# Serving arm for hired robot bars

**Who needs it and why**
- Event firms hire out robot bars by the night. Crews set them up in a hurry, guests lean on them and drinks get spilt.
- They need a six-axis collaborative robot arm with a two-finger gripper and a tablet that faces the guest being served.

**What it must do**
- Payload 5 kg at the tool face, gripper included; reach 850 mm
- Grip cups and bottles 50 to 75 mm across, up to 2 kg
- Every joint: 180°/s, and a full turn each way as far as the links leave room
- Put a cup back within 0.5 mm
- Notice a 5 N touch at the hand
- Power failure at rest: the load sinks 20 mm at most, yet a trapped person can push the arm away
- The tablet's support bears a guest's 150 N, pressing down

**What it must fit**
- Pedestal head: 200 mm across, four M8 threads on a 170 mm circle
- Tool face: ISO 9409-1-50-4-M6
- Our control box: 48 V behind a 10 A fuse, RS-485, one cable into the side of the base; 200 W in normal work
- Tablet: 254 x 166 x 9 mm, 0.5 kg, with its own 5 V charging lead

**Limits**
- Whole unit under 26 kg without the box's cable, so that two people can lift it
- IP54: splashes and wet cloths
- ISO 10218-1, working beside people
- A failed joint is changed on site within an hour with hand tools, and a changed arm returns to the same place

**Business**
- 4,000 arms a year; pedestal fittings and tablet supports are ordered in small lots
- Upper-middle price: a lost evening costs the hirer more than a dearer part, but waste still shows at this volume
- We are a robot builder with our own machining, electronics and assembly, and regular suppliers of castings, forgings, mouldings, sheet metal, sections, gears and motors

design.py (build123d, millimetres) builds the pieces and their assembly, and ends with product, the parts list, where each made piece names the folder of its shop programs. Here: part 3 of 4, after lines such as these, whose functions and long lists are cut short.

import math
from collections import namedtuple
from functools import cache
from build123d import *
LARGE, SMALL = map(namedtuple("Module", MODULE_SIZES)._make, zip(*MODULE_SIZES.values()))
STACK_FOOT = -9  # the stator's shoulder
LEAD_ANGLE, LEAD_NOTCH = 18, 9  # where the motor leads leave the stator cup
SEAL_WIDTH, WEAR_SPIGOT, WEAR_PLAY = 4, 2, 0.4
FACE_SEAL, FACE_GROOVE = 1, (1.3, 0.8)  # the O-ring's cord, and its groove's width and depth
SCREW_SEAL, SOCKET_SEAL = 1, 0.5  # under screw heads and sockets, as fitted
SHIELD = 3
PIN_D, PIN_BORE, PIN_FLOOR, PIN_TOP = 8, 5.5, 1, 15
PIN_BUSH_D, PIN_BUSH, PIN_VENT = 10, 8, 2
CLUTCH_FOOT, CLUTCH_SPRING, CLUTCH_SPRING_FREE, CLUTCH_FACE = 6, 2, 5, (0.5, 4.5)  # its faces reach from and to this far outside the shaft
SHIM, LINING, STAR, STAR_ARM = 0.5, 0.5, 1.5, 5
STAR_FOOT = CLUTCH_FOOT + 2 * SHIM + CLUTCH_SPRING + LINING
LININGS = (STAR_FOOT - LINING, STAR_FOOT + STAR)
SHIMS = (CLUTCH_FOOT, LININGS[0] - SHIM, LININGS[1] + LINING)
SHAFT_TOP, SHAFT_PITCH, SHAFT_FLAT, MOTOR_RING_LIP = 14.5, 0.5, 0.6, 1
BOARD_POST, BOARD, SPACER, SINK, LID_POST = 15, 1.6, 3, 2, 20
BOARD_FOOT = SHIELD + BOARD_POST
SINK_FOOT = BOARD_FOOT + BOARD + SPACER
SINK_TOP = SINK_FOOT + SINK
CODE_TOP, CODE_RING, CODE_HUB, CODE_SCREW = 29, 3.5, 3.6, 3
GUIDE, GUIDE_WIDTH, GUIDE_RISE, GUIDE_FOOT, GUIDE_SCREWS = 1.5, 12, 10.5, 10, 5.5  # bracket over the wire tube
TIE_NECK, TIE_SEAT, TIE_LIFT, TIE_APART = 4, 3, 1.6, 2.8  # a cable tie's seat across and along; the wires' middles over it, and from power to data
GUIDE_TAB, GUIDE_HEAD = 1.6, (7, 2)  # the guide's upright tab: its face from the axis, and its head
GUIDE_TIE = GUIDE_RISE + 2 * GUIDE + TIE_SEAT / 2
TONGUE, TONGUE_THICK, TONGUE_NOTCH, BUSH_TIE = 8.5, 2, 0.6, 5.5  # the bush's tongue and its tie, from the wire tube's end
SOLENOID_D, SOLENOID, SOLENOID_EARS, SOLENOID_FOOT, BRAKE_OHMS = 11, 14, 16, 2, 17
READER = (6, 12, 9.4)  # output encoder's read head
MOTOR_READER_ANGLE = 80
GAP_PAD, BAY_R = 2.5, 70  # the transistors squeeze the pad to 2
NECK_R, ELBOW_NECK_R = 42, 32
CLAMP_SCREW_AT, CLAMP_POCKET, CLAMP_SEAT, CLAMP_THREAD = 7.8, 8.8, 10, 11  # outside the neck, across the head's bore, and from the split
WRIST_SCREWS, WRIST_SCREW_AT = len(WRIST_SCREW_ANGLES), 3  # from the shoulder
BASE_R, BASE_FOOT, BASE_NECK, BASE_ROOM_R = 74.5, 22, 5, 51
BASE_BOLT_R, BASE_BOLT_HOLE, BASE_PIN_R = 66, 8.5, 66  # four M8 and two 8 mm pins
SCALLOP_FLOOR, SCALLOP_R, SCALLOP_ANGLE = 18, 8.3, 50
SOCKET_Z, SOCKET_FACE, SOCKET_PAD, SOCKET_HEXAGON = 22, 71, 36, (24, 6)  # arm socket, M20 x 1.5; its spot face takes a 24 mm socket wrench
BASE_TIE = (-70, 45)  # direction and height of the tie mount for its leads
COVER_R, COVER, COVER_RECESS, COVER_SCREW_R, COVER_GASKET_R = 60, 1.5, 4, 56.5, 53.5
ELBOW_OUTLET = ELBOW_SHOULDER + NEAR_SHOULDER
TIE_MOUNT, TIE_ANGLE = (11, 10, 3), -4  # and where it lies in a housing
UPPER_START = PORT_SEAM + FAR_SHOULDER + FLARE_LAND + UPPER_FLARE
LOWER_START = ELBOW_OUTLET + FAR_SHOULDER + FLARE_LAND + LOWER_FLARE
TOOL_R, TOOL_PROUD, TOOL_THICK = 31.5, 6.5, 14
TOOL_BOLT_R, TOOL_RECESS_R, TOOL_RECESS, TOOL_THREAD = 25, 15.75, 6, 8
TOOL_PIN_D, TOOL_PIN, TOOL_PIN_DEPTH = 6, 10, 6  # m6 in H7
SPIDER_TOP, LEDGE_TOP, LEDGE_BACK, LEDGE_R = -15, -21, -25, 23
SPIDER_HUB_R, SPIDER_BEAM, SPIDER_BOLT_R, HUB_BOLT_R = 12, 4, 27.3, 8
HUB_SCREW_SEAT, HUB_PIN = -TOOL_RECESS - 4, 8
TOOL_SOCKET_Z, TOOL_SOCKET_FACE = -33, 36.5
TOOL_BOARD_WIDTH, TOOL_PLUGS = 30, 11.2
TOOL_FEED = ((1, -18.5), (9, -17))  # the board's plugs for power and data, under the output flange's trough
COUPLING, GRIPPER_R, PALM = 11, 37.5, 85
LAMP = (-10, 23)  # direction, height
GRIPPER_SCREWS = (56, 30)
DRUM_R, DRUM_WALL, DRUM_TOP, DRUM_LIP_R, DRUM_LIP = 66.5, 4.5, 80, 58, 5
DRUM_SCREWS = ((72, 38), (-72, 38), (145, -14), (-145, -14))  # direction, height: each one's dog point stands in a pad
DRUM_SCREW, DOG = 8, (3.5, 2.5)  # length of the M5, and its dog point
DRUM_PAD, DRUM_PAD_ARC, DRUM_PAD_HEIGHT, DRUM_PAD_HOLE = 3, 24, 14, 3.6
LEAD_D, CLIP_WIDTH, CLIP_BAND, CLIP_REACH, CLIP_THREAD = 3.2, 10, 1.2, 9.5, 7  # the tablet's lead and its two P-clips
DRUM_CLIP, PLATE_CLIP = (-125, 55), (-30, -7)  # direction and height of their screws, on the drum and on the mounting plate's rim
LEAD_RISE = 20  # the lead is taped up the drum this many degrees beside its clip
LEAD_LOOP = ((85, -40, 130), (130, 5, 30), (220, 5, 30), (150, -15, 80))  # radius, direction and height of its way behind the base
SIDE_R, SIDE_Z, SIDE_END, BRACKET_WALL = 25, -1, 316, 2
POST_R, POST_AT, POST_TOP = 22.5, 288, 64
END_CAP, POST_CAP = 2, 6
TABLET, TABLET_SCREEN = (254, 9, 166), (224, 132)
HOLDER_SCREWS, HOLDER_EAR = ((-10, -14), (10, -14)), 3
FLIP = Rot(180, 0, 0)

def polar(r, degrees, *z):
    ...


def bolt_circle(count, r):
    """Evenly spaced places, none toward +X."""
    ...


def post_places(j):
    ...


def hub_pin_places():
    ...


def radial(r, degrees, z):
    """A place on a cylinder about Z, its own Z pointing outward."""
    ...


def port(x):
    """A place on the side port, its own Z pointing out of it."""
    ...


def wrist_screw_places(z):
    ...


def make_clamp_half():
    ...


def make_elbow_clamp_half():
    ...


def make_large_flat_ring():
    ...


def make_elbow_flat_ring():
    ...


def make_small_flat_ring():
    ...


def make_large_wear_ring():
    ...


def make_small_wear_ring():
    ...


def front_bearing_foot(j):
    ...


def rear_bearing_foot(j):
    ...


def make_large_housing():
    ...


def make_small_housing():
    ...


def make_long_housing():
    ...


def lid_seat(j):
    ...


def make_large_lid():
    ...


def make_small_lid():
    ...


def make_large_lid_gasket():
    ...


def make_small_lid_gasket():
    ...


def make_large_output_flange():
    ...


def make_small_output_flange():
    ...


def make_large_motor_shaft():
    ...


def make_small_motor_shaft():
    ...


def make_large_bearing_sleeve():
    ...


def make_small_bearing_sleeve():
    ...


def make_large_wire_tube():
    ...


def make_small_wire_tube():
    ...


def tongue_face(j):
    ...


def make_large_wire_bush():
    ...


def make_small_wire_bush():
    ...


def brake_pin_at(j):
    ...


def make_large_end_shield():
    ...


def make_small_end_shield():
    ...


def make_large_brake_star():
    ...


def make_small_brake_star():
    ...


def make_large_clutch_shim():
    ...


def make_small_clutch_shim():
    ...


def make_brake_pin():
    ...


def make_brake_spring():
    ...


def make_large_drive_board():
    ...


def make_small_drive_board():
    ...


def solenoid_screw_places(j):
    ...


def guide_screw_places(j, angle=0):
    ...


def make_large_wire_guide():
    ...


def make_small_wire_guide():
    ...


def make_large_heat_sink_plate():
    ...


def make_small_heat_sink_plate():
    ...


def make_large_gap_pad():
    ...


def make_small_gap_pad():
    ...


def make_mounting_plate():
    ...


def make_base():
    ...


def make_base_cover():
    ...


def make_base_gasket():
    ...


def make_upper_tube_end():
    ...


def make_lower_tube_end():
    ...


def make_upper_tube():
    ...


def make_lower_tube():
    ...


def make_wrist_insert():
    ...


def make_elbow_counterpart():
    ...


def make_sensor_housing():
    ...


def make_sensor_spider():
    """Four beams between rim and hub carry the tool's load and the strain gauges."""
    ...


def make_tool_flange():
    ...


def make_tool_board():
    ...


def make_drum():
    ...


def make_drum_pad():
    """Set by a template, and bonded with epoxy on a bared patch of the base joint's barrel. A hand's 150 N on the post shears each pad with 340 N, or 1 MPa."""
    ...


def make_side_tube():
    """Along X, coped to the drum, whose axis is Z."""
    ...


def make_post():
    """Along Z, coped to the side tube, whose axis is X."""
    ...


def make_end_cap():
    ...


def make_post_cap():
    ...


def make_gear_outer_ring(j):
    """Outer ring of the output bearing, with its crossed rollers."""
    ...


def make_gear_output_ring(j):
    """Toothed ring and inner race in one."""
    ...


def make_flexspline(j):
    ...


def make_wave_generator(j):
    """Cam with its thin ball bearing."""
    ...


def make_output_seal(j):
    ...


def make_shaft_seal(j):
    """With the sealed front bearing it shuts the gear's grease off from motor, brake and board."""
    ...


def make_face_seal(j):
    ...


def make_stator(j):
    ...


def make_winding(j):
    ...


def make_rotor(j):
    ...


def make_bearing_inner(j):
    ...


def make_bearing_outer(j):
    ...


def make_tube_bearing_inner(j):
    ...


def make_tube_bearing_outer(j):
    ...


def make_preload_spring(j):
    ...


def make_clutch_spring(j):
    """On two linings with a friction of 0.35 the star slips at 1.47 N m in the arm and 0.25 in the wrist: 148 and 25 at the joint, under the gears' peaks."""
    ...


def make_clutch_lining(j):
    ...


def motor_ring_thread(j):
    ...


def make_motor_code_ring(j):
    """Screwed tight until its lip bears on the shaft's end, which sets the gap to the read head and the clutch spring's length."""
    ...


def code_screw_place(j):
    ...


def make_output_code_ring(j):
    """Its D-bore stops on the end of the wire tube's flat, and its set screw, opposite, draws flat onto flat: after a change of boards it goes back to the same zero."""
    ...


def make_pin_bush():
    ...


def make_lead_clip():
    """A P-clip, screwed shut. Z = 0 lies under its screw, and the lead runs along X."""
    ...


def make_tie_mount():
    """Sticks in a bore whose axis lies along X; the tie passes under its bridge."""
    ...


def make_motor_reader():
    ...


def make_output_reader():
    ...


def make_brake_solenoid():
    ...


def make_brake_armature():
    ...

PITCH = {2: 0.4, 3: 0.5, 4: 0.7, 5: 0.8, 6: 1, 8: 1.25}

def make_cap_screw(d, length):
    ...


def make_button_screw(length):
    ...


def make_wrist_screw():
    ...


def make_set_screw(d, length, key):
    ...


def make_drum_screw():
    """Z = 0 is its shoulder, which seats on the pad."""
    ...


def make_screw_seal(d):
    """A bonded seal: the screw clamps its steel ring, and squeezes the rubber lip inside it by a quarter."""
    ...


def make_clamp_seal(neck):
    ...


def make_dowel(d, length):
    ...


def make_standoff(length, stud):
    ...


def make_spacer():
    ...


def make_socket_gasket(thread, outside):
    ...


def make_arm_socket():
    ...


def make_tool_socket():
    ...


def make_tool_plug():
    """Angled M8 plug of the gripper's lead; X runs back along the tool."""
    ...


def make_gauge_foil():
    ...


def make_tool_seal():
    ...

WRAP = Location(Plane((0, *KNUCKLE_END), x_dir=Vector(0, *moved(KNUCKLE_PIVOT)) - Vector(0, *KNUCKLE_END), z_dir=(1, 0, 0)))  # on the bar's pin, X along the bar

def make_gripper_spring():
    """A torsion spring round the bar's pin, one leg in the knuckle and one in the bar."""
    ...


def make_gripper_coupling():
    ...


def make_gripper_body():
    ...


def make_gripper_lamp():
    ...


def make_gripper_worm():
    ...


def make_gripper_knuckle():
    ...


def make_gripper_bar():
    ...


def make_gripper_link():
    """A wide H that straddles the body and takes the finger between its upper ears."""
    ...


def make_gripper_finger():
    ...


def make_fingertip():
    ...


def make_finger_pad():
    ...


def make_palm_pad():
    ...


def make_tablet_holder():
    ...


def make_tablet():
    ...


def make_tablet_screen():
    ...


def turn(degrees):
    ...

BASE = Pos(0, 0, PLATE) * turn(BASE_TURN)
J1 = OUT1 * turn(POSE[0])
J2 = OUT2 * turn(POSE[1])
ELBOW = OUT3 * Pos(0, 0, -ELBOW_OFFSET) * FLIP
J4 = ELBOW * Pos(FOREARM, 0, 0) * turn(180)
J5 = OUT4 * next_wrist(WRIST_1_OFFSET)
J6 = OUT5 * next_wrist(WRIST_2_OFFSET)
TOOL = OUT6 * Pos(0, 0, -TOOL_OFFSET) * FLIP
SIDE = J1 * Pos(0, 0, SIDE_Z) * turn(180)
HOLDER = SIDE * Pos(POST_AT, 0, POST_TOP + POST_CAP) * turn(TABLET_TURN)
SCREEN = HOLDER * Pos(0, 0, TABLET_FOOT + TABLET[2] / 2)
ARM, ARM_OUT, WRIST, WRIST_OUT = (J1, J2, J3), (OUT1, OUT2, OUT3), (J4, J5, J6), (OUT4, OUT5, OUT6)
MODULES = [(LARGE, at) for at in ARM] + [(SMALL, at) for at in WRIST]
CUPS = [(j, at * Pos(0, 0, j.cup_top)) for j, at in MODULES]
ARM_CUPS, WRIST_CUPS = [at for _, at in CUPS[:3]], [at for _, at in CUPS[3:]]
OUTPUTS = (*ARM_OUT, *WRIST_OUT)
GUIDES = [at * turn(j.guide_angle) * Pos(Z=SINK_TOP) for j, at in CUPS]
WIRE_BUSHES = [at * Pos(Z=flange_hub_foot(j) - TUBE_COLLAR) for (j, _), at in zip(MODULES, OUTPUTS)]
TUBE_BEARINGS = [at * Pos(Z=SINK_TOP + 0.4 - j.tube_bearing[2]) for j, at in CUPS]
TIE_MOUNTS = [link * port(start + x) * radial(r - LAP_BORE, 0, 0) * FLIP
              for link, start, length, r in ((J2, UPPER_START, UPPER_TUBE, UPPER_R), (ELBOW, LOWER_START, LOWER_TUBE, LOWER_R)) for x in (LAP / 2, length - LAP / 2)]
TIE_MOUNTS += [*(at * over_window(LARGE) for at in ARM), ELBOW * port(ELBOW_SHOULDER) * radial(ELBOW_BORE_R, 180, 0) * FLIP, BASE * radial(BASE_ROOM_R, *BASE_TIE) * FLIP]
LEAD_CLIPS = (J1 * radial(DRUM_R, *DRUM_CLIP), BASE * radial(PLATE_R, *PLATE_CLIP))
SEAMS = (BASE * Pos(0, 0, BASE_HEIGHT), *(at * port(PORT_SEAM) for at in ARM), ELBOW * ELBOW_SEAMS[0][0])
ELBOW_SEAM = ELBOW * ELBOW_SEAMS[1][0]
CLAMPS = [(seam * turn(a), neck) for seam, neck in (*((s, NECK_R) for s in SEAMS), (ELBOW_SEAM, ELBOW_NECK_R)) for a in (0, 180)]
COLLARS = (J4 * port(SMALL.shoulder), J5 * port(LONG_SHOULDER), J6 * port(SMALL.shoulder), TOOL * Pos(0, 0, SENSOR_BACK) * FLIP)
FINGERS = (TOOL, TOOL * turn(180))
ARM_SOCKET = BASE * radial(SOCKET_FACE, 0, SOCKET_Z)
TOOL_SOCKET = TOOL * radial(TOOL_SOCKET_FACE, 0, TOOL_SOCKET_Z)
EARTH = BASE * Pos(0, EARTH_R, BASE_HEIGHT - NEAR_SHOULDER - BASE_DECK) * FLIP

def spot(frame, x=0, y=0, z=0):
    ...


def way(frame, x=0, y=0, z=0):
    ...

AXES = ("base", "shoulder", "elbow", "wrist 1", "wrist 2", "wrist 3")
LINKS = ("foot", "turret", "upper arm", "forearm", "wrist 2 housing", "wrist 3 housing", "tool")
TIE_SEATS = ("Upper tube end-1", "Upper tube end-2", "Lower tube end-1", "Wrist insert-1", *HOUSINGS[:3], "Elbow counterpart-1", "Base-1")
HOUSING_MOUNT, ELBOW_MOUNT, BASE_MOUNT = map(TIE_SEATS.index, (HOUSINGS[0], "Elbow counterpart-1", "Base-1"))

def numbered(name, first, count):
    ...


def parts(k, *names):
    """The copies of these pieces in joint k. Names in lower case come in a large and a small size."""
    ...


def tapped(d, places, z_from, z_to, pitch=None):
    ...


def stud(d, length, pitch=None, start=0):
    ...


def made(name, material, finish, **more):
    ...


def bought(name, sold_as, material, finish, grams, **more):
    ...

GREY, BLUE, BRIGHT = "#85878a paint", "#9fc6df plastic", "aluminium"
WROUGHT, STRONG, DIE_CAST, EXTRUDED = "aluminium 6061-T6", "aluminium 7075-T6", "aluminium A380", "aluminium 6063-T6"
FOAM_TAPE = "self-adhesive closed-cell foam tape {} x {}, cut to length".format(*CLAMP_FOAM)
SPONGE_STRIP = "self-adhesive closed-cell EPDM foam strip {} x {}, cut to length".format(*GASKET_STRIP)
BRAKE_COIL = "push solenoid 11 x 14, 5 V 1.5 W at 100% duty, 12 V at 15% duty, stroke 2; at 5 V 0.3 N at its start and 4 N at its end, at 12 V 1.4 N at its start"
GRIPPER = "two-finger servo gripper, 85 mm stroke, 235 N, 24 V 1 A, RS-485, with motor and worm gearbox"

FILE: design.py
def module_pieces(j, gear, motor, grams):
    size, bearing = j.name, {"bought": f"BEARING {j.bearing[0]}-2RS"}
    count, radius, thread, length = j.flange_screws
    output_threads = tapped(thread, bolt_circle(count, radius), j.gear_face, j.gear_face + length - j.flange_web + 1.5)
    nut_thread = tapped(2 * j.shaft_end_r, [(0, 0)], *motor_ring_thread(j), SHAFT_PITCH)
    hub_thread = [{"male": False, "d": 2, "pitch": PITCH[2], "from": spot(code_screw_place(j)), "to": spot(code_screw_place(j), z=-CODE_SCREW)}]
    clutch = "{:g} x {:g}".format(*(2 * (j.shaft_end_r + r) for r in CLUTCH_FACE))
    (land_r, seat_r, seal), (series, outer_r, width) = j.shaft_seal, j.tube_bearing
    tube_bearing = f"thin-section ball bearing {series}-ZZ, {2 * j.tube[1]:g} x {2 * outer_r:g} x {width}"
    return {**made(f"{size} bearing sleeve", WROUGHT, BRIGHT),
            **made(f"{size} lid", "PP", BLUE), **made(f"{size} flat ring", "rubber NBR", "black rubber"),
            **made(f"{size} wear ring", "acetal (POM)", "black plastic"), **made(f"{size} output flange", WROUGHT, BRIGHT), **made(f"{size} motor shaft", "alloy steel 42CrMo4", "steel"),
            **made(f"{size} wire tube", WROUGHT, BRIGHT), **made(f"{size} end shield", DIE_CAST, BRIGHT), **made(f"{size} brake star", "steel C45", "blackened steel"),
            **made(f"{size} drive board", "FR4", "green plastic"), **made(f"{size} heat sink plate", "aluminium 5052-H32", BRIGHT), **made(f"{size} gap pad", "silicone", "grey rubber"),
            **made(f"{size} clutch shim", "spring steel", "steel"), **made(f"{size} wire guide", "aluminium 5052-H32", BRIGHT), **made(f"{size} wire bush", "acetal (POM)", "black plastic"),
            **bought(f"{size} lid gasket", SPONGE_STRIP, "foam", "black rubber", grams[13]), f"{size} face seal": {"bought": f"ORING {j.face_seal}x{FACE_SEAL}"},
            **bought(f"{size} gear outer ring", gear, "bearing steel", "grey steel", grams[0]),
            **bought(f"{size} gear output ring", gear, "bearing steel", "bright steel", grams[1], threads=output_threads),
            **bought(f"{size} flexspline", gear, "alloy steel", "bright steel", grams[2]),
            **bought(f"{size} wave generator", gear, "bearing steel", "bright steel", grams[3]),
            **bought(f"{size} stator", motor, "electrical steel", "grey steel", grams[4]),
            **bought(f"{size} winding", motor, "copper", "copper", grams[5]),
            **bought(f"{size} rotor", motor, "steel and magnets", "nickel", grams[6]),
            **bought(f"{size} motor code ring", f"magnetic encoder ring {2 * j.code_r:g}, axial track, hub M{2 * j.shaft_end_r:g} x {SHAFT_PITCH} with stop lip and locking coat", "steel", "blackened steel", grams[7], threads=nut_thread),
            **bought(f"{size} output code ring", f"magnetic encoder ring {2 * j.code_r:g}, absolute 19 bit, D-bore hub with set screw", "steel", "blackened steel", grams[8], threads=hub_thread),
            **bought(f"{size} output seal", f"lip seal {2 * j.seal_r:g} x {2 * j.gear_r} x {SEAL_WIDTH}", "rubber NBR", "black rubber", grams[9]),
            **bought(f"{size} preload spring", f"wave spring washer for a {2 * j.bearing[3]:g} mm bearing, 0.25 thick, {j.preload_free} high", "spring steel", "blackened steel", 0.4, flexible=True),
            **bought(f"{size} clutch spring", f"wave spring {clutch}, {CLUTCH_SPRING_FREE} high, {j.clutch} N at {CLUTCH_SPRING}", "spring steel", "blackened steel", grams[10], flexible=True),
            **bought(f"{size} clutch lining", f"friction washer {clutch} x {LINING}, organic lining, friction 0.35", "phenolic laminate", "#4a3b2c plastic", 0.3),
            **bought(f"{size} shaft seal", f"lip seal {2 * land_r} x {2 * seat_r} x {seal}", "rubber NBR", "black rubber", grams[11]),
            **bought(f"{size} tube bearing inner ring", tube_bearing, "bearing steel", "steel", grams[12]), **bought(f"{size} tube bearing outer ring", tube_bearing, "bearing steel", "steel", grams[12]),
            f"{size} bearing inner ring": bearing, f"{size} bearing outer ring": bearing,
            f"{size} gear screw": {"bought": "ISO4762 M{}x{}".format(*j.gear_screws[2:])}, f"{size} flange screw": {"bought": f"ISO4762 M{thread}x{length}"},
            f"{size} lid screw": {"bought": f"ISO7380 M3x{j.lid_screw}", "finish": "stainless steel"}}


# ---- Wiring
# 48 V, isolated and behind a slow 10 A fuse, comes from the control box, which is left out, through the arm socket: 4 A in normal work, 8 A at most without end, 12 A for seconds.
# It is chained from drive board to drive board on Nano-Fit plugs, two contacts of 6 A and two wires to each pole; the wrist takes 5.7 A, and 8.6 A at peak torque.
# It runs in 2 x AWG22 up to wrist 1, on in 2 x AWG26 behind each wrist board's slow 5 A fuse, and to the tool board in 1 x AWG26 behind a 2 A fuse.
# The RS-485 pair runs beside it as a lead of its own, twisted from plug to plug; the tool board ends it with 120 ohms.
# The stop button is in the box: the drives slow down into the box's braking resistor, then it cuts the 48 V. A suppressor on each board takes the windings' surge.
# Each drive board steps down, behind a fuse, to 12 V 1 A for gate drivers and brake, and on to 3.3 V 0.1 A for processors and encoder heads, which are soldered to it.
# Motor: six transistors and plug J5, 8.2 A in the arm and 2.4 A in the wrist; 13 and 3.8 A for seconds at peak torque.
# Each of the two processors has its own encoder, current amplifiers and bus divider. The second switches the gate drivers' supply, and both read that back.
# Brake: plug J6 and one switch for each processor; it falls in without power. Its 5 V coil gets 12 V and 0.7 A for 0.1 s, and is then held by pulses at 3.7 V and 0.8 W.
# The tool board makes 24 V 1 A for the gripper, through the tool socket, and from that 3.3 V for the strain gauges. The tablet has a 5 V lead of its own.
# In each joint the fine-stranded wires twist along the axis only, between a tie on the still guide and one on the turning bush: 2770 degrees a metre in the arm and 3520 in the wrist.
# A joint is built and tried with both leads in. Their tails plug into the next board, or into latching pairs in base and elbow, so that each joint comes off whole.
HARNESS_SIZES = dict(
    arch=(51, 47),  # where wires turn over, above the stator cup
    climb=(48, 31.5),  # the wire way beside the board
    lanes=((1.5, -4, 14), (0, -5, 10)),  # power, data and motor in that way
    motor=("AWG18", "AWG22"),
)
WIRE_ROOM = dict(zip((LARGE.name, SMALL.name), map(namedtuple("Room", HARNESS_SIZES)._make, zip(*HARNESS_SIZES.values()))))
POWER_WIRES = {"Inlet": (2, "AWG22", 8), "Base": (2, "AWG22", 8), "Shoulder": (2, "AWG22", 8), "Upper arm": (2, "AWG22", 8), "Elbow": (2, "AWG22", 5.7), "Forearm": (2, "AWG22", 5.7),
               "Wrist 1": (2, "AWG26", 4), "Wrist 2": (2, "AWG26", 2.4), "Wrist 3": (1, "AWG26", 0.7)}  # wires to each pole, size, amps in all
CUT_LENGTHS = {"Large axle": (60, 70), "Large tube": (132, 131), "Large window": (50, 50), "Large port": (60, 70),  # power, data
               "Small axle": (45, 50), "Small tool feed": (50, 50), "Small tube": (104, 102.5), "Long port": (110, 120), "Small port": (82, 90), "Tool board": (72, 72),
               "Socket": (80, 80), "Inlet pair": (70, 70), "Base pair": (70, 70), "Upper end": (105, 105), "Upper tube": (230, 230),
               "Elbow": (95, 95), "Elbow pair": (45, 45), "Forearm pair": (50, 50), "Lower tube": (235, 235), "Lower end": (120, 130),
               "Large": (90, 45), "Small": (75, 20),  # motor, brake
               "Earth": 85, "Tool": (29, 50, 80), "Tablet": (140, 90, 75, 137, 100, 56, 600, 13)}
POWER, DATA, MOTOR = range(3)
PLUG_PAIRS, MOTOR_PLUG, BRAKE_PLUG = {"axle": (0, 1), "port": (2, 3), "tool feed": (6, 1)}, 4, 5
PORT_STEPS = ("@shoulder joint", "@upper tube", "@elbow joint", "@wrist 1 joint", "@wrist 2 joint", "@wrist 3 joint")  # at which each housing's port is closed


def socket(k, plug):
    return {"board": parts(k, "drive board")[0], "ref": f"J{plug + 1}"}


def over_plug(k, plug):
    j, cup = CUPS[k]
    _, bay, distance, aside = j.plugs[plug]
    return spot(cup * turn(bay), distance, aside, WIRE_ROOM[j.name].arch - 3)


def leads(copy, frame, at, out, row, pitch):
    return {"on": copy, "by": "lead", "at": spot(frame, *at), "out": way(frame, *out), "row": way(frame, *row), "pitch": pitch}


def trunks(line):
    """The nine lengths of the power lead or of the data pair, from the arm socket to the tool board. Each is its first end, then its legs: cut length, points, and the next tie or end."""
    kind, side = ("power", "data")[line], (1, -1)[line]
    aside = side * TIE_APART / 2

    def cover(leg):
        return {"cover": "twisted"} if line == DATA else {"cover": "braid"} if leg in ("Upper tube", "Lower tube") else {}

    def trunk(name, after, start, *legs, supply="+48V"):
        count, size, amps = POWER_WIRES[name]
        wires = [("ARM_A", "AWG26 white", 0.05), ("ARM_B", "AWG26 black", 0.05)] if line == DATA else count * [("GND", f"{size} black", amps / count), (supply, f"{size} red", amps / count)]
        holds = {f"tie {n}": leg[-1] for n, leg in enumerate(legs[:-1], 1)}
        runs = [{"via": [last, CUT_LENGTHS[leg][line], *points, node], **cover(leg)} for (leg, *points, _), last, node in zip(legs, ["a", *holds], [*holds, "b"])]
        return {"name": f"{name} {kind}", "after": after, "ends": {"a": start, "b": legs[-1][-1]}, "holds": holds, "runs": runs,
                "wires": [[net, f"a.{pin}", f"b.{pin}", f"{wire} PTFE flex", load] for pin, (net, wire, load) in enumerate(wires, 1)]}

    def plug(k, name, **fitting):
        return {**socket(k, PLUG_PAIRS[name][line]), "keyed": "by its bay and the lead's length", **fitting}

    def pair(at, sense, mate, body, after):
        at *= Pos(X=6 * side)
        return {"by": ("Nano-Fit 2x2", "JST SM 2")[line], "mates": mate.format(kind), "body": body, "after": after, "at": spot(at), "out": way(at, z=sense), "row": way(at, x=1)}

    def mount(n, sense=1, **fitting):
        return {"tie": f"Tie mount-{n + 1}", "at": spot(TIE_MOUNTS[n], 0, sense * aside, TIE_MOUNT[2] + TIE_LIFT), "along": way(TIE_MOUNTS[n], x=-1), **fitting}

    def axle(k, name="axle", sense=1):
        """A joint's own lead, from its board to its bush. In the wrist the crimped contacts are threaded first, and click into their housing on the bench."""
        j, (guide, bush) = MODULES[k][0], parts(k, "wire guide", "wire bush")
        still = {"tie": guide, "at": spot(GUIDES[k], GUIDE_TAB - TIE_LIFT, aside, GUIDE_TIE), "along": way(GUIDES[k], z=-1)}
        turning = {"tie": bush, "at": spot(WIRE_BUSHES[k], tongue_face(j) - TIE_LIFT, sense * aside, -BUSH_TIE), "along": way(WIRE_BUSHES[k], z=-1)}
        bow = spot(OUTPUTS[k], -j.tube[0] / 2, sense * aside, STACK_FOOT)
        return bush, plug(k, name, fitted_in_place=j is SMALL), (f"{j.name} {name}", over_plug(k, PLUG_PAIRS[name][line]), still), (f"{j.name} tube", bow, turning)

    def window(k):
        j, at = MODULES[k]
        return spot(at, j.barrel_r - 4, aside, j.window[1] / 8)

    def climb(k):
        (j, cup), room = CUPS[k], WIRE_ROOM[MODULES[k][0].name]
        return spot(cup, room.climb, room.lanes[line], room.arch - 4), over_plug(k, PLUG_PAIRS["port"][line])

    def into_port(k, length):
        end = (*climb(k), plug(k, "port", after=PORT_STEPS[k]))
        return [(length, window(k), *end)] if MODULES[k][0] is SMALL else [(length, window(k), mount(HOUSING_MOUNT + k, -1, after=PORT_STEPS[k])), ("Large port", *end)]

    in_base, in_elbow = BASE * Pos(0, 0, BASE_TIE[1]) * Rot(90, 0, 0), ELBOW * Pos(ELBOW_OUTLET + 14, 0, 0) * Rot(90, 0, 0)
    inlet = leads("Arm socket-1", BASE, (BASE_ROOM_R - 1, 0, SOCKET_Z - 2 + 2 * side), (-1, 0, 0), (0, 1, 0), 3)
    feed_x, feed_y = TOOL_FEED[line]
    return [trunk("Inlet", f"Tie mount-{BASE_MOUNT + 1}", inlet, ("Socket", spot(BASE * turn(BASE_TIE[0]), BASE_ROOM_R - 8, 0, SOCKET_Z + 6), mount(BASE_MOUNT, -1)),
                  ("Inlet pair", pair(in_base, 1, "Base {}.b", "foot", "@base joint"))),
            trunk("Base", *axle(0), ("Base pair", pair(in_base, -1, "Inlet {}.b", "foot", "@base joint"))),
            trunk("Shoulder", *axle(1, sense=-1), *into_port(0, "Large window")),
            trunk("Upper arm", "Tie mount-2", plug(1, "port", after=PORT_STEPS[1]), ("Large port", *climb(1)[::-1], mount(HOUSING_MOUNT + 1, -1, after=PORT_STEPS[1])),
                  ("Upper end", window(1), mount(0)), ("Upper tube", mount(1)), *into_port(2, "Upper end")),
            trunk("Elbow", *axle(2), ("Elbow", spot(ELBOW, 15, aside, -22), mount(ELBOW_MOUNT, after="@elbow counterpart")), ("Elbow pair", pair(in_elbow, -1, "Forearm {}.a", "forearm", "@lower tube"))),
            trunk("Forearm", "Tie mount-4", pair(in_elbow, 1, "Elbow {}.b", "forearm", "@lower tube"), ("Forearm pair", mount(2)), ("Lower tube", mount(3)), *into_port(3, "Lower end")),
            *(trunk(f"Wrist {k - 2}", *axle(k, sense=-1), *into_port(k + 1, leg), supply="+48V_NEXT>+48V") for k, leg in ((3, "Long port"), (4, "Small port"))),
            trunk("Wrist 3", *axle(5, "tool feed"), ("Tool board", spot(TOOL, -16, 8, LEDGE_BACK - 19), spot(TOOL, feed_x, -feed_y, LEDGE_BACK - 20), {"board": "Tool board-1", "ref": ("J1", "J4")[line]}),
                  supply="+48V_TOOL>+48V")]

def unit_leads(name, length, after, start, end, points, size, *wires):
    """The leads that a bought unit comes with: net, colour and amps of each."""
    return {"name": name, "after": after, "ends": {"a": start, "b": end}, "runs": [["a", length, *points, "b"]],
            "wires": [[net, f"a.{pin}", f"b.{pin}", f"{size} {colour} silicone", amps] for pin, (net, colour, amps) in enumerate(wires, 1)]}


def joint_leads(k):
    (j, at), (_, cup), name, (after,) = MODULES[k], CUPS[k], AXES[k].capitalize(), parts(k, "output code ring")
    room, (motor_length, brake_length) = WIRE_ROOM[j.name], CUT_LENGTHS[j.name]
    winding = leads(*parts(k, "winding"), at * turn(LEAD_ANGLE), (j.stator_r - 2.5, 0, STACK_FOOT + j.stack + 1.5), (1, 0, 0), (0, 1, 0), j.winding / 2)
    coil = leads(*parts(k, "Brake solenoid"), cup, (brake_pin_at(j)[0], SOLENOID_D / 2, SINK_TOP + 10), (0, 1, 0), (1, 0, 0), 1.2)
    climb = [spot(cup, room.climb, room.lanes[MOTOR], z) for z in (BOARD_FOOT, room.arch - 4)]
    return [unit_leads(f"{name} motor", motor_length, winding["on"], winding, {**socket(k, MOTOR_PLUG), "after": after}, [*climb, over_plug(k, MOTOR_PLUG)],
                       room.motor, *zip("UVW", ("yellow", "green", "blue"), [j.amps[1]] * 3)),
            unit_leads(f"{name} brake", brake_length, after, coil, socket(k, BRAKE_PLUG), [], "AWG28", ("+12V", "red", 0.22), ("BRAKE", "blue", 0.22))]


def earth_lead():
    pin = leads("Arm socket-1", BASE, (BASE_ROOM_R - 1, 0, SOCKET_Z + 5), (-1, 0, 0), (0, 1, 0), 3)
    ring = {"on": "Earth screw-1", "by": "ring M4", "at": spot(EARTH), "out": way(BASE, x=1), "row": [0, 0, -1]}
    return unit_leads("Earth", CUT_LENGTHS["Earth"], "Earth screw-1", pin, ring, [], "AWG18", ("PE", "green-yellow", 0))


def tool_harnesses():
    socket_length, gauge_length, gripper_length = CUT_LENGTHS["Tool"]
    m8 = (("TOOL_A", "white", 0.05), ("TOOL_B", "brown", 0.05), ("IN1", "green", 0.01), ("IN0", "yellow", 0.01), ("+24V", "grey", 1), ("OUT1", "pink", 0.6), ("OUT0", "blue", 0.6), ("GND", "red", 1))
    plug_face, turning = TOOL_SOCKET_FACE + 17, TOOL_SOCKET_Z - 8
    return [unit_leads("Tool socket", socket_length, "Tool socket-1", leads("Tool socket-1", TOOL, (TOOL_SOCKET_FACE - 6, 0, TOOL_SOCKET_Z), (-1, 0, 0), (0, 1, 0), 0.85),
                       {"board": "Tool board-1", "ref": "J2", "fitted_in_place": True}, [spot(TOOL, TOOL_PLUGS + 5, 0, turning)], "AWG30", *m8),
            unit_leads("Gauges", gauge_length, "Tool socket-1", leads("Gauge foil-1", TOOL, (-3, 0, LEDGE_TOP - 1.1), (-1, 0, 0), (0, 1, 0), 1),
                       {"board": "Tool board-1", "ref": "J3"}, [spot(TOOL, -TOOL_BOARD_WIDTH / 2 - 4, 0, LEDGE_BACK), spot(TOOL, -TOOL_PLUGS - 5, 0, turning)], "AWG30",
                       ("+3V3", "red", 0.06), ("GND", "black", 0.06), ("SCL", "yellow", 0.01), ("SDA", "white", 0.01)),
            {"name": "Gripper lead", "after": "Tool plug-1",
             "ends": {"plug": {"on": "Tool socket-1", "drawn": "Tool plug-1", "by": "M8 8", "at": spot(TOOL, plug_face, 0, -12), "out": way(TOOL, x=1)},
                      "coupling": leads("Gripper coupling-1", TOOL, (GRIPPER_R + 12, -20, 5), (1, 0, 0), (0, 1, 0), 0.8)},
             "runs": [["plug", gripper_length, spot(TOOL, plug_face + 30, -10, -3), "coupling"]],
             "cables": [{"kind": "4x0.14 grey robot cable", "d": 3.2, "from": "plug", "to": "coupling",
                         "cores": [[m8[pin - 1][0], str(pin), str(n), *m8[pin - 1][1:]] for n, pin in enumerate((1, 2, 5, 8), 1)]}]}]


def tablet_lead():
    """Behind tablet, post and side tube to the drum, and in a loop that lasts for a turn each way round the base to the mounting plate; it goes on down the pedestal to its charger.
    The loop hangs from high on the drum, so that it winds round side tube and shoulder and leaves its clip steeply."""
    behind, (loop, drop, bend, along, rise, arch, slack, tail), eye = SIDE_R + 2, CUT_LENGTHS["Tablet"], (CLIP_REACH, LEAD_D / 2 + CLIP_BAND)
    return {"name": "Tablet lead",
            "ends": {"tablet": {"on": "Tablet-1", "by": "USB-C", "at": spot(SCREEN, -TABLET[0] / 2, 0, 35), "out": way(SCREEN, x=-1), "exit": way(SCREEN, y=1), "row": [0, 0, 1]},
                     "charger": {"by": "open", "body": "foot", "at": spot(LEAD_CLIPS[1], tail, *eye), "out": [0, 0, 1]}},
            "holds": {"back": {"by": "tape", "on": "Tablet-1", "at": spot(SCREEN, -55, TABLET[1] / 2 + 2, -50), "along": [0, 0, -1]},
                      "post": {"by": "tape", "on": "Post-1", "at": spot(SIDE, POST_AT, POST_R + 2, POST_TOP - 12), "along": [0, 0, -1]},
                      **{name: {"by": "tape", "on": "Side tube-1", "at": spot(SIDE, x, behind, 0), "along": way(SIDE, x=-1)} for name, x in (("outer", POST_AT - 35), ("inner", DRUM_R + 50))},
                      "rise": {"by": "tape", "on": "Drum-1", "at": spot(J1, *polar(DRUM_R + 2, DRUM_CLIP[0] - LEAD_RISE, DRUM_CLIP[1])), "along": [0, 0, 1]},
                      **{name: {"by": f"Lead clip-{n + 1}", "at": spot(LEAD_CLIPS[n], 0, *eye), "along": [0, 0, -1]} for n, name in enumerate(("drum", "plate"))}},
            "runs": [["tablet", loop, "back", drop, "post", bend, "outer", along, "inner", rise, "rise", arch, "drum", slack, *(spot(BASE, *polar(*point)) for point in LEAD_LOOP), "plate", tail, "charger"]],
            "cables": [{"kind": "USB robot cable", "d": LEAD_D, "from": "tablet", "to": "charger", "amps": 2}]}


def harnesses():
    return [*(harness for k in range(6) for harness in joint_leads(k)), *trunks(POWER), *trunks(DATA), earth_lead(), *tool_harnesses(), tablet_lead()]


def copies(piece, frames, places=(Pos(),)):
    return [frame * place * piece for frame in frames for place in places]


def from_above(places, z):
    return [Pos(x, y, z) for x, y in places]


def from_below(places, z):
    return [Pos(x, y, z) * FLIP for x, y in places]


if __name__ == "__main__":
    posts = [at * Pos(x, y) for j, at in CUPS for x, y in post_places(j)]
    brakes = [at * Pos(*brake_pin_at(j)) for j, at in CUPS]
    assembly = Compound(children=[
        BASE * make_mounting_plate(),  # Mounting plate-1
        BASE * make_base(),  # Base-1
        BASE * Pos(Z=COVER_RECESS - COVER) * make_base_cover(),  # Base cover-1
        BASE * Pos(Z=COVER_RECESS) * make_base_gasket(),  # Base gasket-1
        *copies(make_button_screw(6), [BASE], from_below(bolt_circle(3, COVER_SCREW_R), COVER_RECESS - COVER)),  # Cover screw
        *copies(make_cap_screw(8, 30), [BASE], from_above(bolt_circle(4, BASE_BOLT_R), SCALLOP_FLOOR)),  # Base bolt
        *copies(make_dowel(8, 18), [BASE], from_above([(0, BASE_PIN_R), (0, -BASE_PIN_R)], -10)),  # Base pin
        ARM_SOCKET * make_arm_socket(),  # Arm socket-1
        ARM_SOCKET * make_socket_gasket(20, SOCKET_HEXAGON[0]),  # Arm socket gasket-1
        EARTH * Pos(Z=0.8) * make_cap_screw(4, 6),  # Earth screw-1
        *copies(make_large_housing(), ARM),  # Large housing
        *copies(make_small_housing(), [J4, J6]),  # Small housing
        J5 * make_long_housing(),  # Long housing-1
        *copies(make_large_lid(), ARM),  # Large lid
        *copies(make_large_lid_gasket(), ARM),  # Large lid gasket
        *copies(make_large_wear_ring(), ARM),  # Large wear ring
        *copies(make_large_motor_shaft(), ARM),  # Large motor shaft
        *copies(make_large_bearing_sleeve(), ARM),  # Large bearing sleeve
        *copies(make_large_output_flange(), ARM_OUT),  # Large output flange
        *copies(make_large_wire_tube(), ARM_OUT),  # Large wire tube
        *copies(make_large_end_shield(), ARM_CUPS),  # Large end shield
        *copies(make_large_brake_star(), ARM_CUPS, [Pos(Z=STAR_FOOT)]),  # Large brake star
        *copies(make_large_drive_board(), ARM_CUPS, [Pos(Z=BOARD_FOOT)]),  # Large drive board
        *copies(make_large_gap_pad(), ARM_CUPS, [Pos(Z=SINK_FOOT - GAP_PAD)]),  # Large gap pad
        *copies(make_large_heat_sink_plate(), ARM_CUPS, [Pos(Z=SINK_FOOT)]),  # Large heat sink plate
        *copies(make_gear_outer_ring(LARGE), ARM),  # Large gear outer ring
        *copies(make_flexspline(LARGE), ARM),  # Large flexspline
        *copies(make_wave_generator(LARGE), ARM),  # Large wave generator
        *copies(make_output_seal(LARGE), ARM),  # Large output seal
        *copies(make_stator(LARGE), ARM),  # Large stator
        *copies(make_winding(LARGE), ARM),  # Large winding
        *copies(make_rotor(LARGE), ARM),  # Large rotor
        *copies(make_motor_code_ring(LARGE), ARM),  # Large motor code ring
        *copies(make_gear_output_ring(LARGE), ARM_OUT),  # Large gear output ring
        *copies(make_output_code_ring(LARGE), ARM_OUT),  # Large output code ring
        *copies(make_bearing_inner(LARGE), ARM, [Pos(Z=front_bearing_foot(LARGE)), Pos(Z=rear_bearing_foot(LARGE))]),  # Large bearing inner ring
        *copies(make_bearing_outer(LARGE), ARM, [Pos(Z=front_bearing_foot(LARGE)), Pos(Z=rear_bearing_foot(LARGE))]),  # Large bearing outer ring
        *copies(make_preload_spring(LARGE), ARM, [Pos(Z=rear_bearing_foot(LARGE) + LARGE.bearing[4])]),  # Large preload spring
        *copies(make_large_clutch_shim(), ARM_CUPS, [Pos(Z=z) for z in SHIMS]),  # Large clutch shim
        *copies(make_clutch_spring(LARGE), ARM_CUPS, [Pos(Z=CLUTCH_FOOT + SHIM)]),  # Large clutch spring
        *copies(make_clutch_lining(LARGE), ARM_CUPS, [Pos(Z=z) for z in LININGS]),  # Large clutch lining
        *copies(make_shaft_seal(LARGE), ARM_OUT),  # Large shaft seal
        *copies(make_tube_bearing_inner(LARGE), TUBE_BEARINGS[:3]),  # Large tube bearing inner ring
        *copies(make_tube_bearing_outer(LARGE), TUBE_BEARINGS[:3]),  # Large tube bearing outer ring
        *copies(make_large_wire_guide(), GUIDES[:3]),  # Large wire guide
        *copies(make_large_wire_bush(), WIRE_BUSHES[:3]),  # Large wire bush
        *copies(make_face_seal(LARGE), ARM_OUT, [Pos(Z=LARGE.gear_face - FACE_GROOVE[1] / 2)]),  # Large face seal
        *copies(make_cap_screw(*LARGE.gear_screws[2:]), ARM, from_below(bolt_circle(*LARGE.gear_screws[:2]), LARGE.gear_seat - LARGE.gear_grip)),  # Large gear screw
        *copies(make_cap_screw(*LARGE.flange_screws[2:]), ARM_OUT, from_below(bolt_circle(*LARGE.flange_screws[:2]), LARGE.gear_face - LARGE.flange_web)),  # Large flange screw
        *copies(make_button_screw(LARGE.lid_screw), ARM, from_above(post_places(LARGE), lid_seat(LARGE) + LARGE.lid_floor + SCREW_SEAL)),  # Large lid screw
        *copies(make_small_lid(), WRIST),  # Small lid
        *copies(make_small_lid_gasket(), WRIST),  # Small lid gasket
        *copies(make_small_wear_ring(), WRIST),  # Small wear ring
        *copies(make_small_motor_shaft(), WRIST),  # Small motor shaft
        *copies(make_small_bearing_sleeve(), WRIST),  # Small bearing sleeve
        *copies(make_small_output_flange(), WRIST_OUT),  # Small output flange
        *copies(make_small_wire_tube(), WRIST_OUT),  # Small wire tube
        *copies(make_small_end_shield(), WRIST_CUPS),  # Small end shield
        *copies(make_small_brake_star(), WRIST_CUPS, [Pos(Z=STAR_FOOT)]),  # Small brake star
        *copies(make_small_drive_board(), WRIST_CUPS, [Pos(Z=BOARD_FOOT)]),  # Small drive board
        *copies(make_small_gap_pad(), WRIST_CUPS, [Pos(Z=SINK_FOOT - GAP_PAD)]),  # Small gap pad
        *copies(make_small_heat_sink_plate(), WRIST_CUPS, [Pos(Z=SINK_FOOT)]),  # Small heat sink plate
        *copies(make_gear_outer_ring(SMALL), WRIST),  # Small gear outer ring
        *copies(make_flexspline(SMALL), WRIST),  # Small flexspline
        *copies(make_wave_generator(SMALL), WRIST),  # Small wave generator
        *copies(make_output_seal(SMALL), WRIST),  # Small output seal
        *copies(make_stator(SMALL), WRIST),  # Small stator
        *copies(make_winding(SMALL), WRIST),  # Small winding
        *copies(make_rotor(SMALL), WRIST),  # Small rotor
        *copies(make_motor_code_ring(SMALL), WRIST),  # Small motor code ring
        *copies(make_gear_output_ring(SMALL), WRIST_OUT),  # Small gear output ring
        *copies(make_output_code_ring(SMALL), WRIST_OUT),  # Small output code ring
        *copies(make_bearing_inner(SMALL), WRIST, [Pos(Z=front_bearing_foot(SMALL)), Pos(Z=rear_bearing_foot(SMALL))]),  # Small bearing inner ring
        *copies(make_bearing_outer(SMALL), WRIST, [Pos(Z=front_bearing_foot(SMALL)), Pos(Z=rear_bearing_foot(SMALL))]),  # Small bearing outer ring
        *copies(make_preload_spring(SMALL), WRIST, [Pos(Z=rear_bearing_foot(SMALL) + SMALL.bearing[4])]),  # Small preload spring
        *copies(make_small_clutch_shim(), WRIST_CUPS, [Pos(Z=z) for z in SHIMS]),  # Small clutch shim
        *copies(make_clutch_spring(SMALL), WRIST_CUPS, [Pos(Z=CLUTCH_FOOT + SHIM)]),  # Small clutch spring
        *copies(make_clutch_lining(SMALL), WRIST_CUPS, [Pos(Z=z) for z in LININGS]),  # Small clutch lining
        *copies(make_shaft_seal(SMALL), WRIST_OUT),  # Small shaft seal
        *copies(make_tube_bearing_inner(SMALL), TUBE_BEARINGS[3:]),  # Small tube bearing inner ring
        *copies(make_tube_bearing_outer(SMALL), TUBE_BEARINGS[3:]),  # Small tube bearing outer ring
        *copies(make_small_wire_guide(), GUIDES[3:]),  # Small wire guide
        *copies(make_small_wire_bush(), WIRE_BUSHES[3:]),  # Small wire bush
        *copies(make_face_seal(SMALL), WRIST_OUT, [Pos(Z=SMALL.gear_face - FACE_GROOVE[1] / 2)]),  # Small face seal
        *copies(make_cap_screw(*SMALL.gear_screws[2:]), WRIST, from_below(bolt_circle(*SMALL.gear_screws[:2]), SMALL.gear_seat - SMALL.gear_grip)),  # Small gear screw
        *copies(make_cap_screw(*SMALL.flange_screws[2:]), WRIST_OUT, from_below(bolt_circle(*SMALL.flange_screws[:2]), SMALL.gear_face - SMALL.flange_web)),  # Small flange screw
        *copies(make_button_screw(SMALL.lid_screw), WRIST, from_above(post_places(SMALL), lid_seat(SMALL) + SMALL.lid_floor + SCREW_SEAL)),  # Small lid screw
        *copies(make_screw_seal(3), [at * Pos(x, y, lid_seat(j) + j.lid_floor) for j, at in MODULES for x, y in post_places(j)]),  # Lid screw seal
        *copies(make_set_screw(2, CODE_SCREW, 0.9), [at * code_screw_place(j) for (j, _), at in zip(MODULES, OUTPUTS)]),  # Code ring screw
        *copies(make_cap_screw(2, 4), [at * Pos(x, y, GUIDE) for (j, _), at in zip(MODULES, GUIDES) for x, y in guide_screw_places(j)]),  # Guide screw
        *copies(make_tie_mount(), TIE_MOUNTS),  # Tie mount
        *copies(make_standoff(BOARD_POST, 8), posts, [Pos(Z=SHIELD)]),  # Board standoff
        *copies(make_spacer(), posts, [Pos(Z=BOARD_FOOT + BOARD)]),  # Spacer
        *copies(make_standoff(LID_POST, 12), posts, [Pos(Z=SINK_TOP)]),  # Lid standoff
        *copies(make_brake_pin(), brakes),  # Brake pin
        *copies(make_brake_spring(), brakes, [Pos(Z=PIN_FLOOR)]),  # Brake spring
        *copies(make_pin_bush(), brakes, [Pos(Z=PIN_FLOOR)]),  # Pin bush
        *copies(make_brake_solenoid(), brakes, [Pos(Z=SINK_TOP)]),  # Brake solenoid
        *copies(make_brake_armature(), brakes, [Pos(Z=SINK_TOP)]),  # Brake armature
        *copies(make_cap_screw(2, 4), [at * Pos(x, y, SINK_TOP + SOLENOID_FOOT) for j, at in CUPS for x, y in solenoid_screw_places(j)]),  # Solenoid screw
        *copies(make_motor_reader(), [at * turn(MOTOR_READER_ANGLE) * Pos(j.code_r - 2.5, 0, BOARD_FOOT) for j, at in CUPS]),  # Motor encoder reader
        *copies(make_output_reader(), [at * turn(j.reader_angle) * Pos(j.code_r + 0.5 + READER[0] / 2, 0, BOARD_FOOT + BOARD) for j, at in CUPS]),  # Output encoder reader
        *copies(make_clamp_half(), [at for at, neck in CLAMPS if neck == NECK_R]),  # Clamp half
        *copies(make_elbow_clamp_half(), [at for at, neck in CLAMPS if neck == ELBOW_NECK_R]),  # Elbow clamp half
        *copies(make_clamp_seal(NECK_R), SEAMS),  # Clamp seal
        ELBOW_SEAM * make_clamp_seal(ELBOW_NECK_R),  # Elbow clamp seal-1
        *copies(make_cap_screw(5, 20), [at * Pos(neck + CLAMP_SCREW_AT, CLAMP_SEAT) * Rot(-90, 0, 0) for at, neck in CLAMPS]),  # Clamp screw
        *copies(make_large_flat_ring(), SEAMS),  # Large flat ring
        ELBOW_SEAM * make_elbow_flat_ring(),  # Elbow flat ring-1
        *copies(make_small_flat_ring(), COLLARS),  # Small flat ring
        *copies(make_wrist_screw(), COLLARS, wrist_screw_places(WRIST_SCREW_AT)),  # Wrist screw
        J2 * port(UPPER_START) * make_upper_tube(),  # Upper tube-1
        *copies(make_upper_tube_end(), SEAMS[2:4], [FLIP]),  # Upper tube end
        ELBOW * make_elbow_counterpart(),  # Elbow counterpart-1
        ELBOW_SEAM * FLIP * make_lower_tube_end(),  # Lower tube end-1
        ELBOW * port(LOWER_START) * make_lower_tube(),  # Lower tube-1
        COLLARS[0] * make_wrist_insert(),  # Wrist insert-1
        TOOL * make_sensor_housing(),  # Sensor housing-1
        TOOL * make_sensor_spider(),  # Sensor spider-1
        TOOL * Pos(Z=LEDGE_TOP) * make_gauge_foil(),  # Gauge foil-1
        TOOL * make_tool_flange(),  # Tool flange-1
        TOOL * Pos(Z=-TOOL_PROUD - 4) * make_tool_seal(),  # Tool seal-1
        TOOL * Pos(Z=LEDGE_BACK) * FLIP * make_tool_board(),  # Tool board-1
        *copies(make_cap_screw(4, 10), [TOOL], from_below(bolt_circle(4, SPIDER_BOLT_R), LEDGE_BACK)),  # Spider screw
        *copies(make_cap_screw(4, 10), [TOOL], from_above(bolt_circle(4, HUB_BOLT_R), HUB_SCREW_SEAT)),  # Hub screw
        *copies(make_screw_seal(4), [TOOL], from_above(bolt_circle(4, HUB_BOLT_R), HUB_SCREW_SEAT - SCREW_SEAL)),  # Hub screw seal
        *copies(make_dowel(3, HUB_PIN), [TOOL], from_above(hub_pin_places(), 1 - TOOL_THICK - HUB_PIN / 2)),  # Hub pin
        *copies(make_button_screw(5), [TOOL], from_below([(0, SPIDER_BOLT_R), (0, -SPIDER_BOLT_R)], LEDGE_BACK - BOARD)),  # Tool board screw
        TOOL_SOCKET * make_tool_socket(),  # Tool socket-1
        TOOL_SOCKET * make_socket_gasket(8, 10),  # Tool socket gasket-1
        TOOL_SOCKET * make_tool_plug(),  # Tool plug-1
        TOOL * Pos(TOOL_BOLT_R, 0, -TOOL_PIN_DEPTH) * make_dowel(TOOL_PIN_D, TOOL_PIN),  # Tool pin-1
        TOOL * make_gripper_coupling(),  # Gripper coupling-1
        *copies(make_cap_screw(6, 10), [TOOL], from_above(bolt_circle(4, TOOL_BOLT_R), COUPLING - 7)),  # Coupling screw
        TOOL * make_gripper_body(),  # Gripper body-1
        *copies(make_cap_screw(5, 16), [TOOL * Pos(Z=COUPLING + 8)], GridLocations(*GRIPPER_SCREWS, 2, 2).locations),  # Gripper screw
        TOOL * make_gripper_worm(),  # Gripper worm-1
        TOOL * radial(GRIPPER_R, *LAMP) * make_gripper_lamp(),  # Gripper lamp-1
        TOOL * make_palm_pad(),  # Palm pad-1
        *copies(make_gripper_knuckle(), FINGERS),  # Gripper knuckle
        *copies(make_gripper_bar(), FINGERS),  # Gripper bar
        *copies(make_gripper_spring(), FINGERS, [WRAP]),  # Gripper spring
        *copies(make_gripper_link(), FINGERS),  # Gripper link
        *copies(make_gripper_finger(), FINGERS),  # Gripper finger
        *copies(make_fingertip(), FINGERS),  # Fingertip
        *copies(make_finger_pad(), FINGERS),  # Finger pad
        J1 * make_drum(),  # Drum-1
        *copies(make_drum_pad(), [J1], [turn(a - DRUM_PAD_ARC / 2) * Pos(Z=z) for a, z in DRUM_SCREWS]),  # Drum pad
        *copies(make_drum_screw(), [J1], [radial(LARGE.barrel_r + DRUM_PAD, a, z) for a, z in DRUM_SCREWS]),  # Drum screw
        *copies(make_lead_clip(), LEAD_CLIPS),  # Lead clip
        *copies(make_cap_screw(4, 8), LEAD_CLIPS, [Pos(Z=2 * CLIP_BAND)]),  # Clip screw
        SIDE * make_side_tube(),  # Side tube-1
        SIDE * port(SIDE_END) * make_end_cap(),  # End cap-1
        SIDE * Pos(POST_AT, 0, 0) * make_post(),  # Post-1
        HOLDER * Pos(Z=-POST_CAP) * make_post_cap(),  # Post cap-1
        HOLDER * make_tablet_holder(),  # Tablet holder-1
        *copies(make_cap_screw(4, 10), [HOLDER], from_above(HOLDER_SCREWS, HOLDER_EAR)),  # Holder screw
        SCREEN * make_tablet(),  # Tablet-1
        SCREEN * make_tablet_screen(),  # Tablet screen-1
    ])

    pieces = {
        **made("Mounting plate", WROUGHT, GREY), **made("Base", WROUGHT, BRIGHT), **made("Base cover", "aluminium 5052-H32", BRIGHT), **made("Base gasket", "foam", "black rubber"),
        **made("Large housing", DIE_CAST, GREY), **made("Small housing", DIE_CAST, GREY), **made("Long housing", DIE_CAST, GREY), **made("Elbow counterpart", "aluminium A356", GREY),
        **made("Clamp half", STRONG, BRIGHT), **made("Elbow clamp half", STRONG, BRIGHT), **made("Elbow flat ring", "rubber NBR", "black rubber"),
        **made("Upper tube", EXTRUDED, BRIGHT), **made("Lower tube", EXTRUDED, BRIGHT),
        **made("Upper tube end", WROUGHT, BRIGHT), **made("Lower tube end", WROUGHT, BRIGHT), **made("Wrist insert", WROUGHT, BRIGHT),
        **made("Brake pin", "steel C45", "blackened steel"), **made("Brake spring", "spring steel", "steel"),
        **made("Sensor housing", WROUGHT, BRIGHT), **made("Sensor spider", STRONG, BRIGHT), **made("Tool flange", WROUGHT, BRIGHT), **made("Tool board", "FR4", "green plastic"),
        **made("Drum", WROUGHT, BRIGHT), **made("Side tube", EXTRUDED, BRIGHT), **made("Post", EXTRUDED, BRIGHT),
        **made("End cap", "aluminium 5052-H32", BRIGHT), **made("Post cap", "aluminium 5052-H32", BRIGHT), **made("Drum pad", "aluminium 5052-H32", BRIGHT),
        **module_pieces(LARGE, "strain wave reducer, hat type 25 with crossed roller bearing, 101 to 1, 67 N m, 157 N m peak",
                        "frameless torque motor 70 x 18, bore 30, 1.25 N m, 3.5 N m peak, 48 V 8.2 A, 3100 rpm", (555, 545, 95, 128, 190, 130, 205, 25, 24, 6, 2.2, 1.8, 2, 0.8)),
        **module_pieces(SMALL, "strain wave reducer, hat type 14 with crossed roller bearing, 101 to 1, 7.8 N m, 28 N m peak",
                        "frameless torque motor 50 x 8, bore 20, 0.25 N m, 0.7 N m peak, 48 V 2.4 A, 3500 rpm", (160, 145, 39, 24, 45, 44, 52, 10, 12, 3, 0.8, 1.1, 0.9, 0.5)),
        **bought("Board standoff", "male-female hexagon standoff M3 x 15 + 8", "steel", "nickel", 2.9, threads=stud(3, 8) + tapped(3, [(0, 0)], BOARD_POST, BOARD_POST - 10)),
        **bought("Lid standoff", "male-female hexagon standoff M3 x 20 + 12", "brass", "nickel", 4.5, threads=stud(3, 12) + tapped(3, [(0, 0)], LID_POST, LID_POST - 10)),
        **bought("Pin bush", f"wrapped plain bush {PIN_D} x {PIN_BUSH_D} x {PIN_BUSH}, steel backed, PTFE lined", "steel", "zinc steel", 1.7),
        **bought("Tie mount", "self-adhesive cable tie mount {} x {}".format(*TIE_MOUNT), "PA6", "black plastic", 0.3),
        **bought("Spacer", "spacer sleeve 3.2 x 6 x 3", "aluminium", BRIGHT, 0.2),
        **bought("Brake solenoid", BRAKE_COIL, "steel and copper", "zinc steel", 8), **bought("Brake armature", BRAKE_COIL, "steel", "steel", 1.7),
        **bought("Drum screw", f"dog-point set screw ISO 4028 M5 x {DRUM_SCREW}, precoated", "stainless steel", "stainless steel", 0.9, threads=stud(5, 0, start=DRUM_SCREW - DOG[1])),
        **bought("Lead clip", "nylon P-clip for a 3 mm cable, M4", "PA6", "black plastic", 0.5), "Clip screw": {"bought": "ISO4762 M4x8", "finish": "stainless steel"},
        **bought("Motor encoder reader", "magnetic encoder read head, axial, for a gap of 0.4 to 1.4, SPI, 3.3 V", "epoxy", "black plastic", 0.2),
        **bought("Output encoder reader", "magnetic encoder read head, absolute 19 bit, SPI, 3.3 V", "epoxy", "black plastic", 1.3),
        **bought("Wrist screw", "six-lobe countersunk screw ISO 14581 M3 x 8, precoated", "steel", "zinc steel", 0.5, threads=stud(3, 8, start=-1.5)),
        **bought("Arm socket", "circular panel connector M20, 6 pins and earth, 60 V 10 A a pin, with leads", "brass", "nickel", 55, threads=stud(20, 14, 1.5)),
        **bought("Tool socket", "circular panel connector M8, 8 pins, 30 V 1.5 A, with leads", "brass", "nickel", 5, threads=stud(8, 6, 0.5)),
        **bought("Arm socket gasket", "flat gasket for M20, 0.6 thick", "rubber NBR", "black rubber", 0.1), **bought("Tool socket gasket", "flat gasket for M8, 0.6 thick", "rubber NBR", "black rubber", 0.02),
        **bought("Lid screw seal", "bonded seal M3, 3.1 x 6 x 1, nitrile", "rubber NBR", "stainless steel", 0.1), **bought("Hub screw seal", "bonded seal M4, 4.1 x 7 x 1, nitrile", "rubber NBR", "zinc steel", 0.12),
        **bought("Clamp seal", FOAM_TAPE, "foam", "black rubber", 0.15), **bought("Elbow clamp seal", FOAM_TAPE, "foam", "black rubber", 0.12),
        **bought("Tool plug", "angled plug M8, 8 pins, in its guard", "TPU", "black plastic", 10, threads=[{"male": False, "d": 8, "pitch": 1, "from": [0, 0, 3], "to": [0, 0, 9]}]),
        **bought("Gauge foil", "strain gauge foil, six bridges with 24-bit converter, 3.3 V", "polyimide", "#b8701c plastic", 0.4),
        **bought("Gripper coupling", "gripper coupling ISO 9409-1-50-4-M6 with spring contacts and lead", "aluminium", "black paint", 130,
                 threads=tapped(5, [(at.position.X, at.position.Y) for at in GridLocations(*GRIPPER_SCREWS, 2, 2)], COUPLING, COUPLING - 9.5)),
        **bought("Gripper body", GRIPPER, "aluminium", "black paint", 520), **bought("Gripper worm", GRIPPER, "steel", "steel", 65),
        **bought("Palm pad", GRIPPER, "aluminium", BRIGHT, 5), **bought("Gripper knuckle", GRIPPER, "aluminium", "black paint", 20),

        **bought("Gripper bar", GRIPPER, "aluminium", "black paint", 22), **bought("Gripper link", GRIPPER, "aluminium", "black paint", 28),
        **bought("Gripper finger", GRIPPER, "aluminium", "black paint", 14), **bought("Fingertip", GRIPPER, "aluminium", "#5a5a5c paint", 16),
        **bought("Gripper spring", GRIPPER, "spring steel", "steel", 0.3), **bought("Finger pad", GRIPPER, "silicone", "black rubber", 1.5), **bought("Gripper lamp", GRIPPER, "PC", "#2a48ff plastic", 0.1),
        **bought("Tablet holder", "tablet holder: spring clip for 150 to 190 mm, on a foot with a spigot and two M4 ears", "PA6-GF30", "black plastic", 150),
        **bought("Tablet", "tablet computer, 10 inch, 5 V 2 A", "PC-ABS", "black plastic", 420), **bought("Tablet screen", "tablet computer, 10 inch, 5 V 2 A", "glass", "#86f4fb plastic", 70),
        "Cover screw": {"bought": "ISO7380 M3x6"}, "Base bolt": {"bought": "ISO4762 M8x30"}, "Base pin": {"bought": "ISO2338 8x18"}, "Earth screw": {"bought": "ISO4762 M4x6"},
        "Solenoid screw": {"bought": "ISO4762 M2x4"}, "Clamp screw": {"bought": "ISO4762 M5x20"}, "Spider screw": {"bought": "ISO4762 M4x10"}, "Hub screw": {"bought": "ISO4762 M4x10"},
        "Tool board screw": {"bought": "ISO7380 M3x5"}, "Tool seal": {"bought": "ORING 61x1.5"}, "Tool pin": {"bought": "ISO2338 6x10"}, "Coupling screw": {"bought": "ISO4762 M6x10"},
        "Guide screw": {"bought": "ISO4762 M2x4"}, "Holder screw": {"bought": "ISO4762 M4x10", "finish": "stainless steel"},
        "Gripper screw": {"bought": "ISO4762 M5x16"}, "Code ring screw": {"bought": "ISO4026 M2x3"}, "Hub pin": {"bought": "ISO2338 3x8"},
    }
    pieces["Tool socket"]["threads"] += [{"male": True, "d": 8, "pitch": 1, "from": [0, 0, 3], "to": [0, 0, 9]}]

    drum_pads, holder_screws, tie_mounts = numbered("Drum pad", 0, len(DRUM_SCREWS)), numbered("Holder screw", 0, len(HOLDER_SCREWS)), numbered("Tie mount", 0, len(TIE_MOUNTS))
    bracket = ["Drum-1", "Side tube-1", "End cap-1", "Post-1", "Post cap-1", *numbered("Drum screw", 0, len(DRUM_SCREWS)), *drum_pads, "Tablet holder-1", *holder_screws, "Tablet-1", "Tablet screen-1"]
    bodies = {
        "foot": ["Base-1"],
        "turret": [*numbered("Clamp half", 2, 2), *numbered("Clamp screw", 2, 2), "Clamp seal-2", "Large flat ring-2", *bracket, "Lead clip-1", "Clip screw-1"],
        "upper arm": [*numbered("Clamp half", 4, 4), *numbered("Clamp screw", 4, 4), *numbered("Clamp seal", 2, 2), *numbered("Large flat ring", 2, 2), "Upper tube-1", *TIE_SEATS[:2], *tie_mounts[:2]],
        "forearm": [*numbered("Clamp half", 8, 2), *numbered("Elbow clamp half", 0, 2), *numbered("Clamp screw", 8, 4), "Large flat ring-5", "Elbow flat ring-1",
                    "Clamp seal-5", "Elbow clamp seal-1", "Elbow counterpart-1", "Lower tube-1", *TIE_SEATS[2:4], *tie_mounts[2:4], tie_mounts[ELBOW_MOUNT]],
        "wrist 2 housing": [],
        "wrist 3 housing": [],
        "tool": ["Sensor housing-1", "Sensor spider-1", "Gauge foil-1", "Tool flange-1", "Tool seal-1", "Tool board-1", *numbered("Spider screw", 0, 4), *numbered("Hub screw", 0, 4),
                 *numbered("Hub screw seal", 0, 4), *numbered("Hub pin", 0, 2), "Tool socket gasket-1",
                 *numbered("Tool board screw", 0, 2), "Tool socket-1", "Tool plug-1", "Tool pin-1", "Gripper coupling-1", *numbered("Coupling screw", 0, 4),
                 "Gripper body-1", *numbered("Gripper screw", 0, 4), "Gripper lamp-1", "Palm pad-1"],
        "gripper worm": ["Gripper worm-1"],
    }
    joints, couples, drives, springs, followers, loops, stops = [], [], [], [], [], [], []
    for n, link in enumerate(LINKS[3:]):
        bodies[link] += [*numbered("Wrist screw", n * WRIST_SCREWS, WRIST_SCREWS), f"Small flat ring-{n + 1}"]
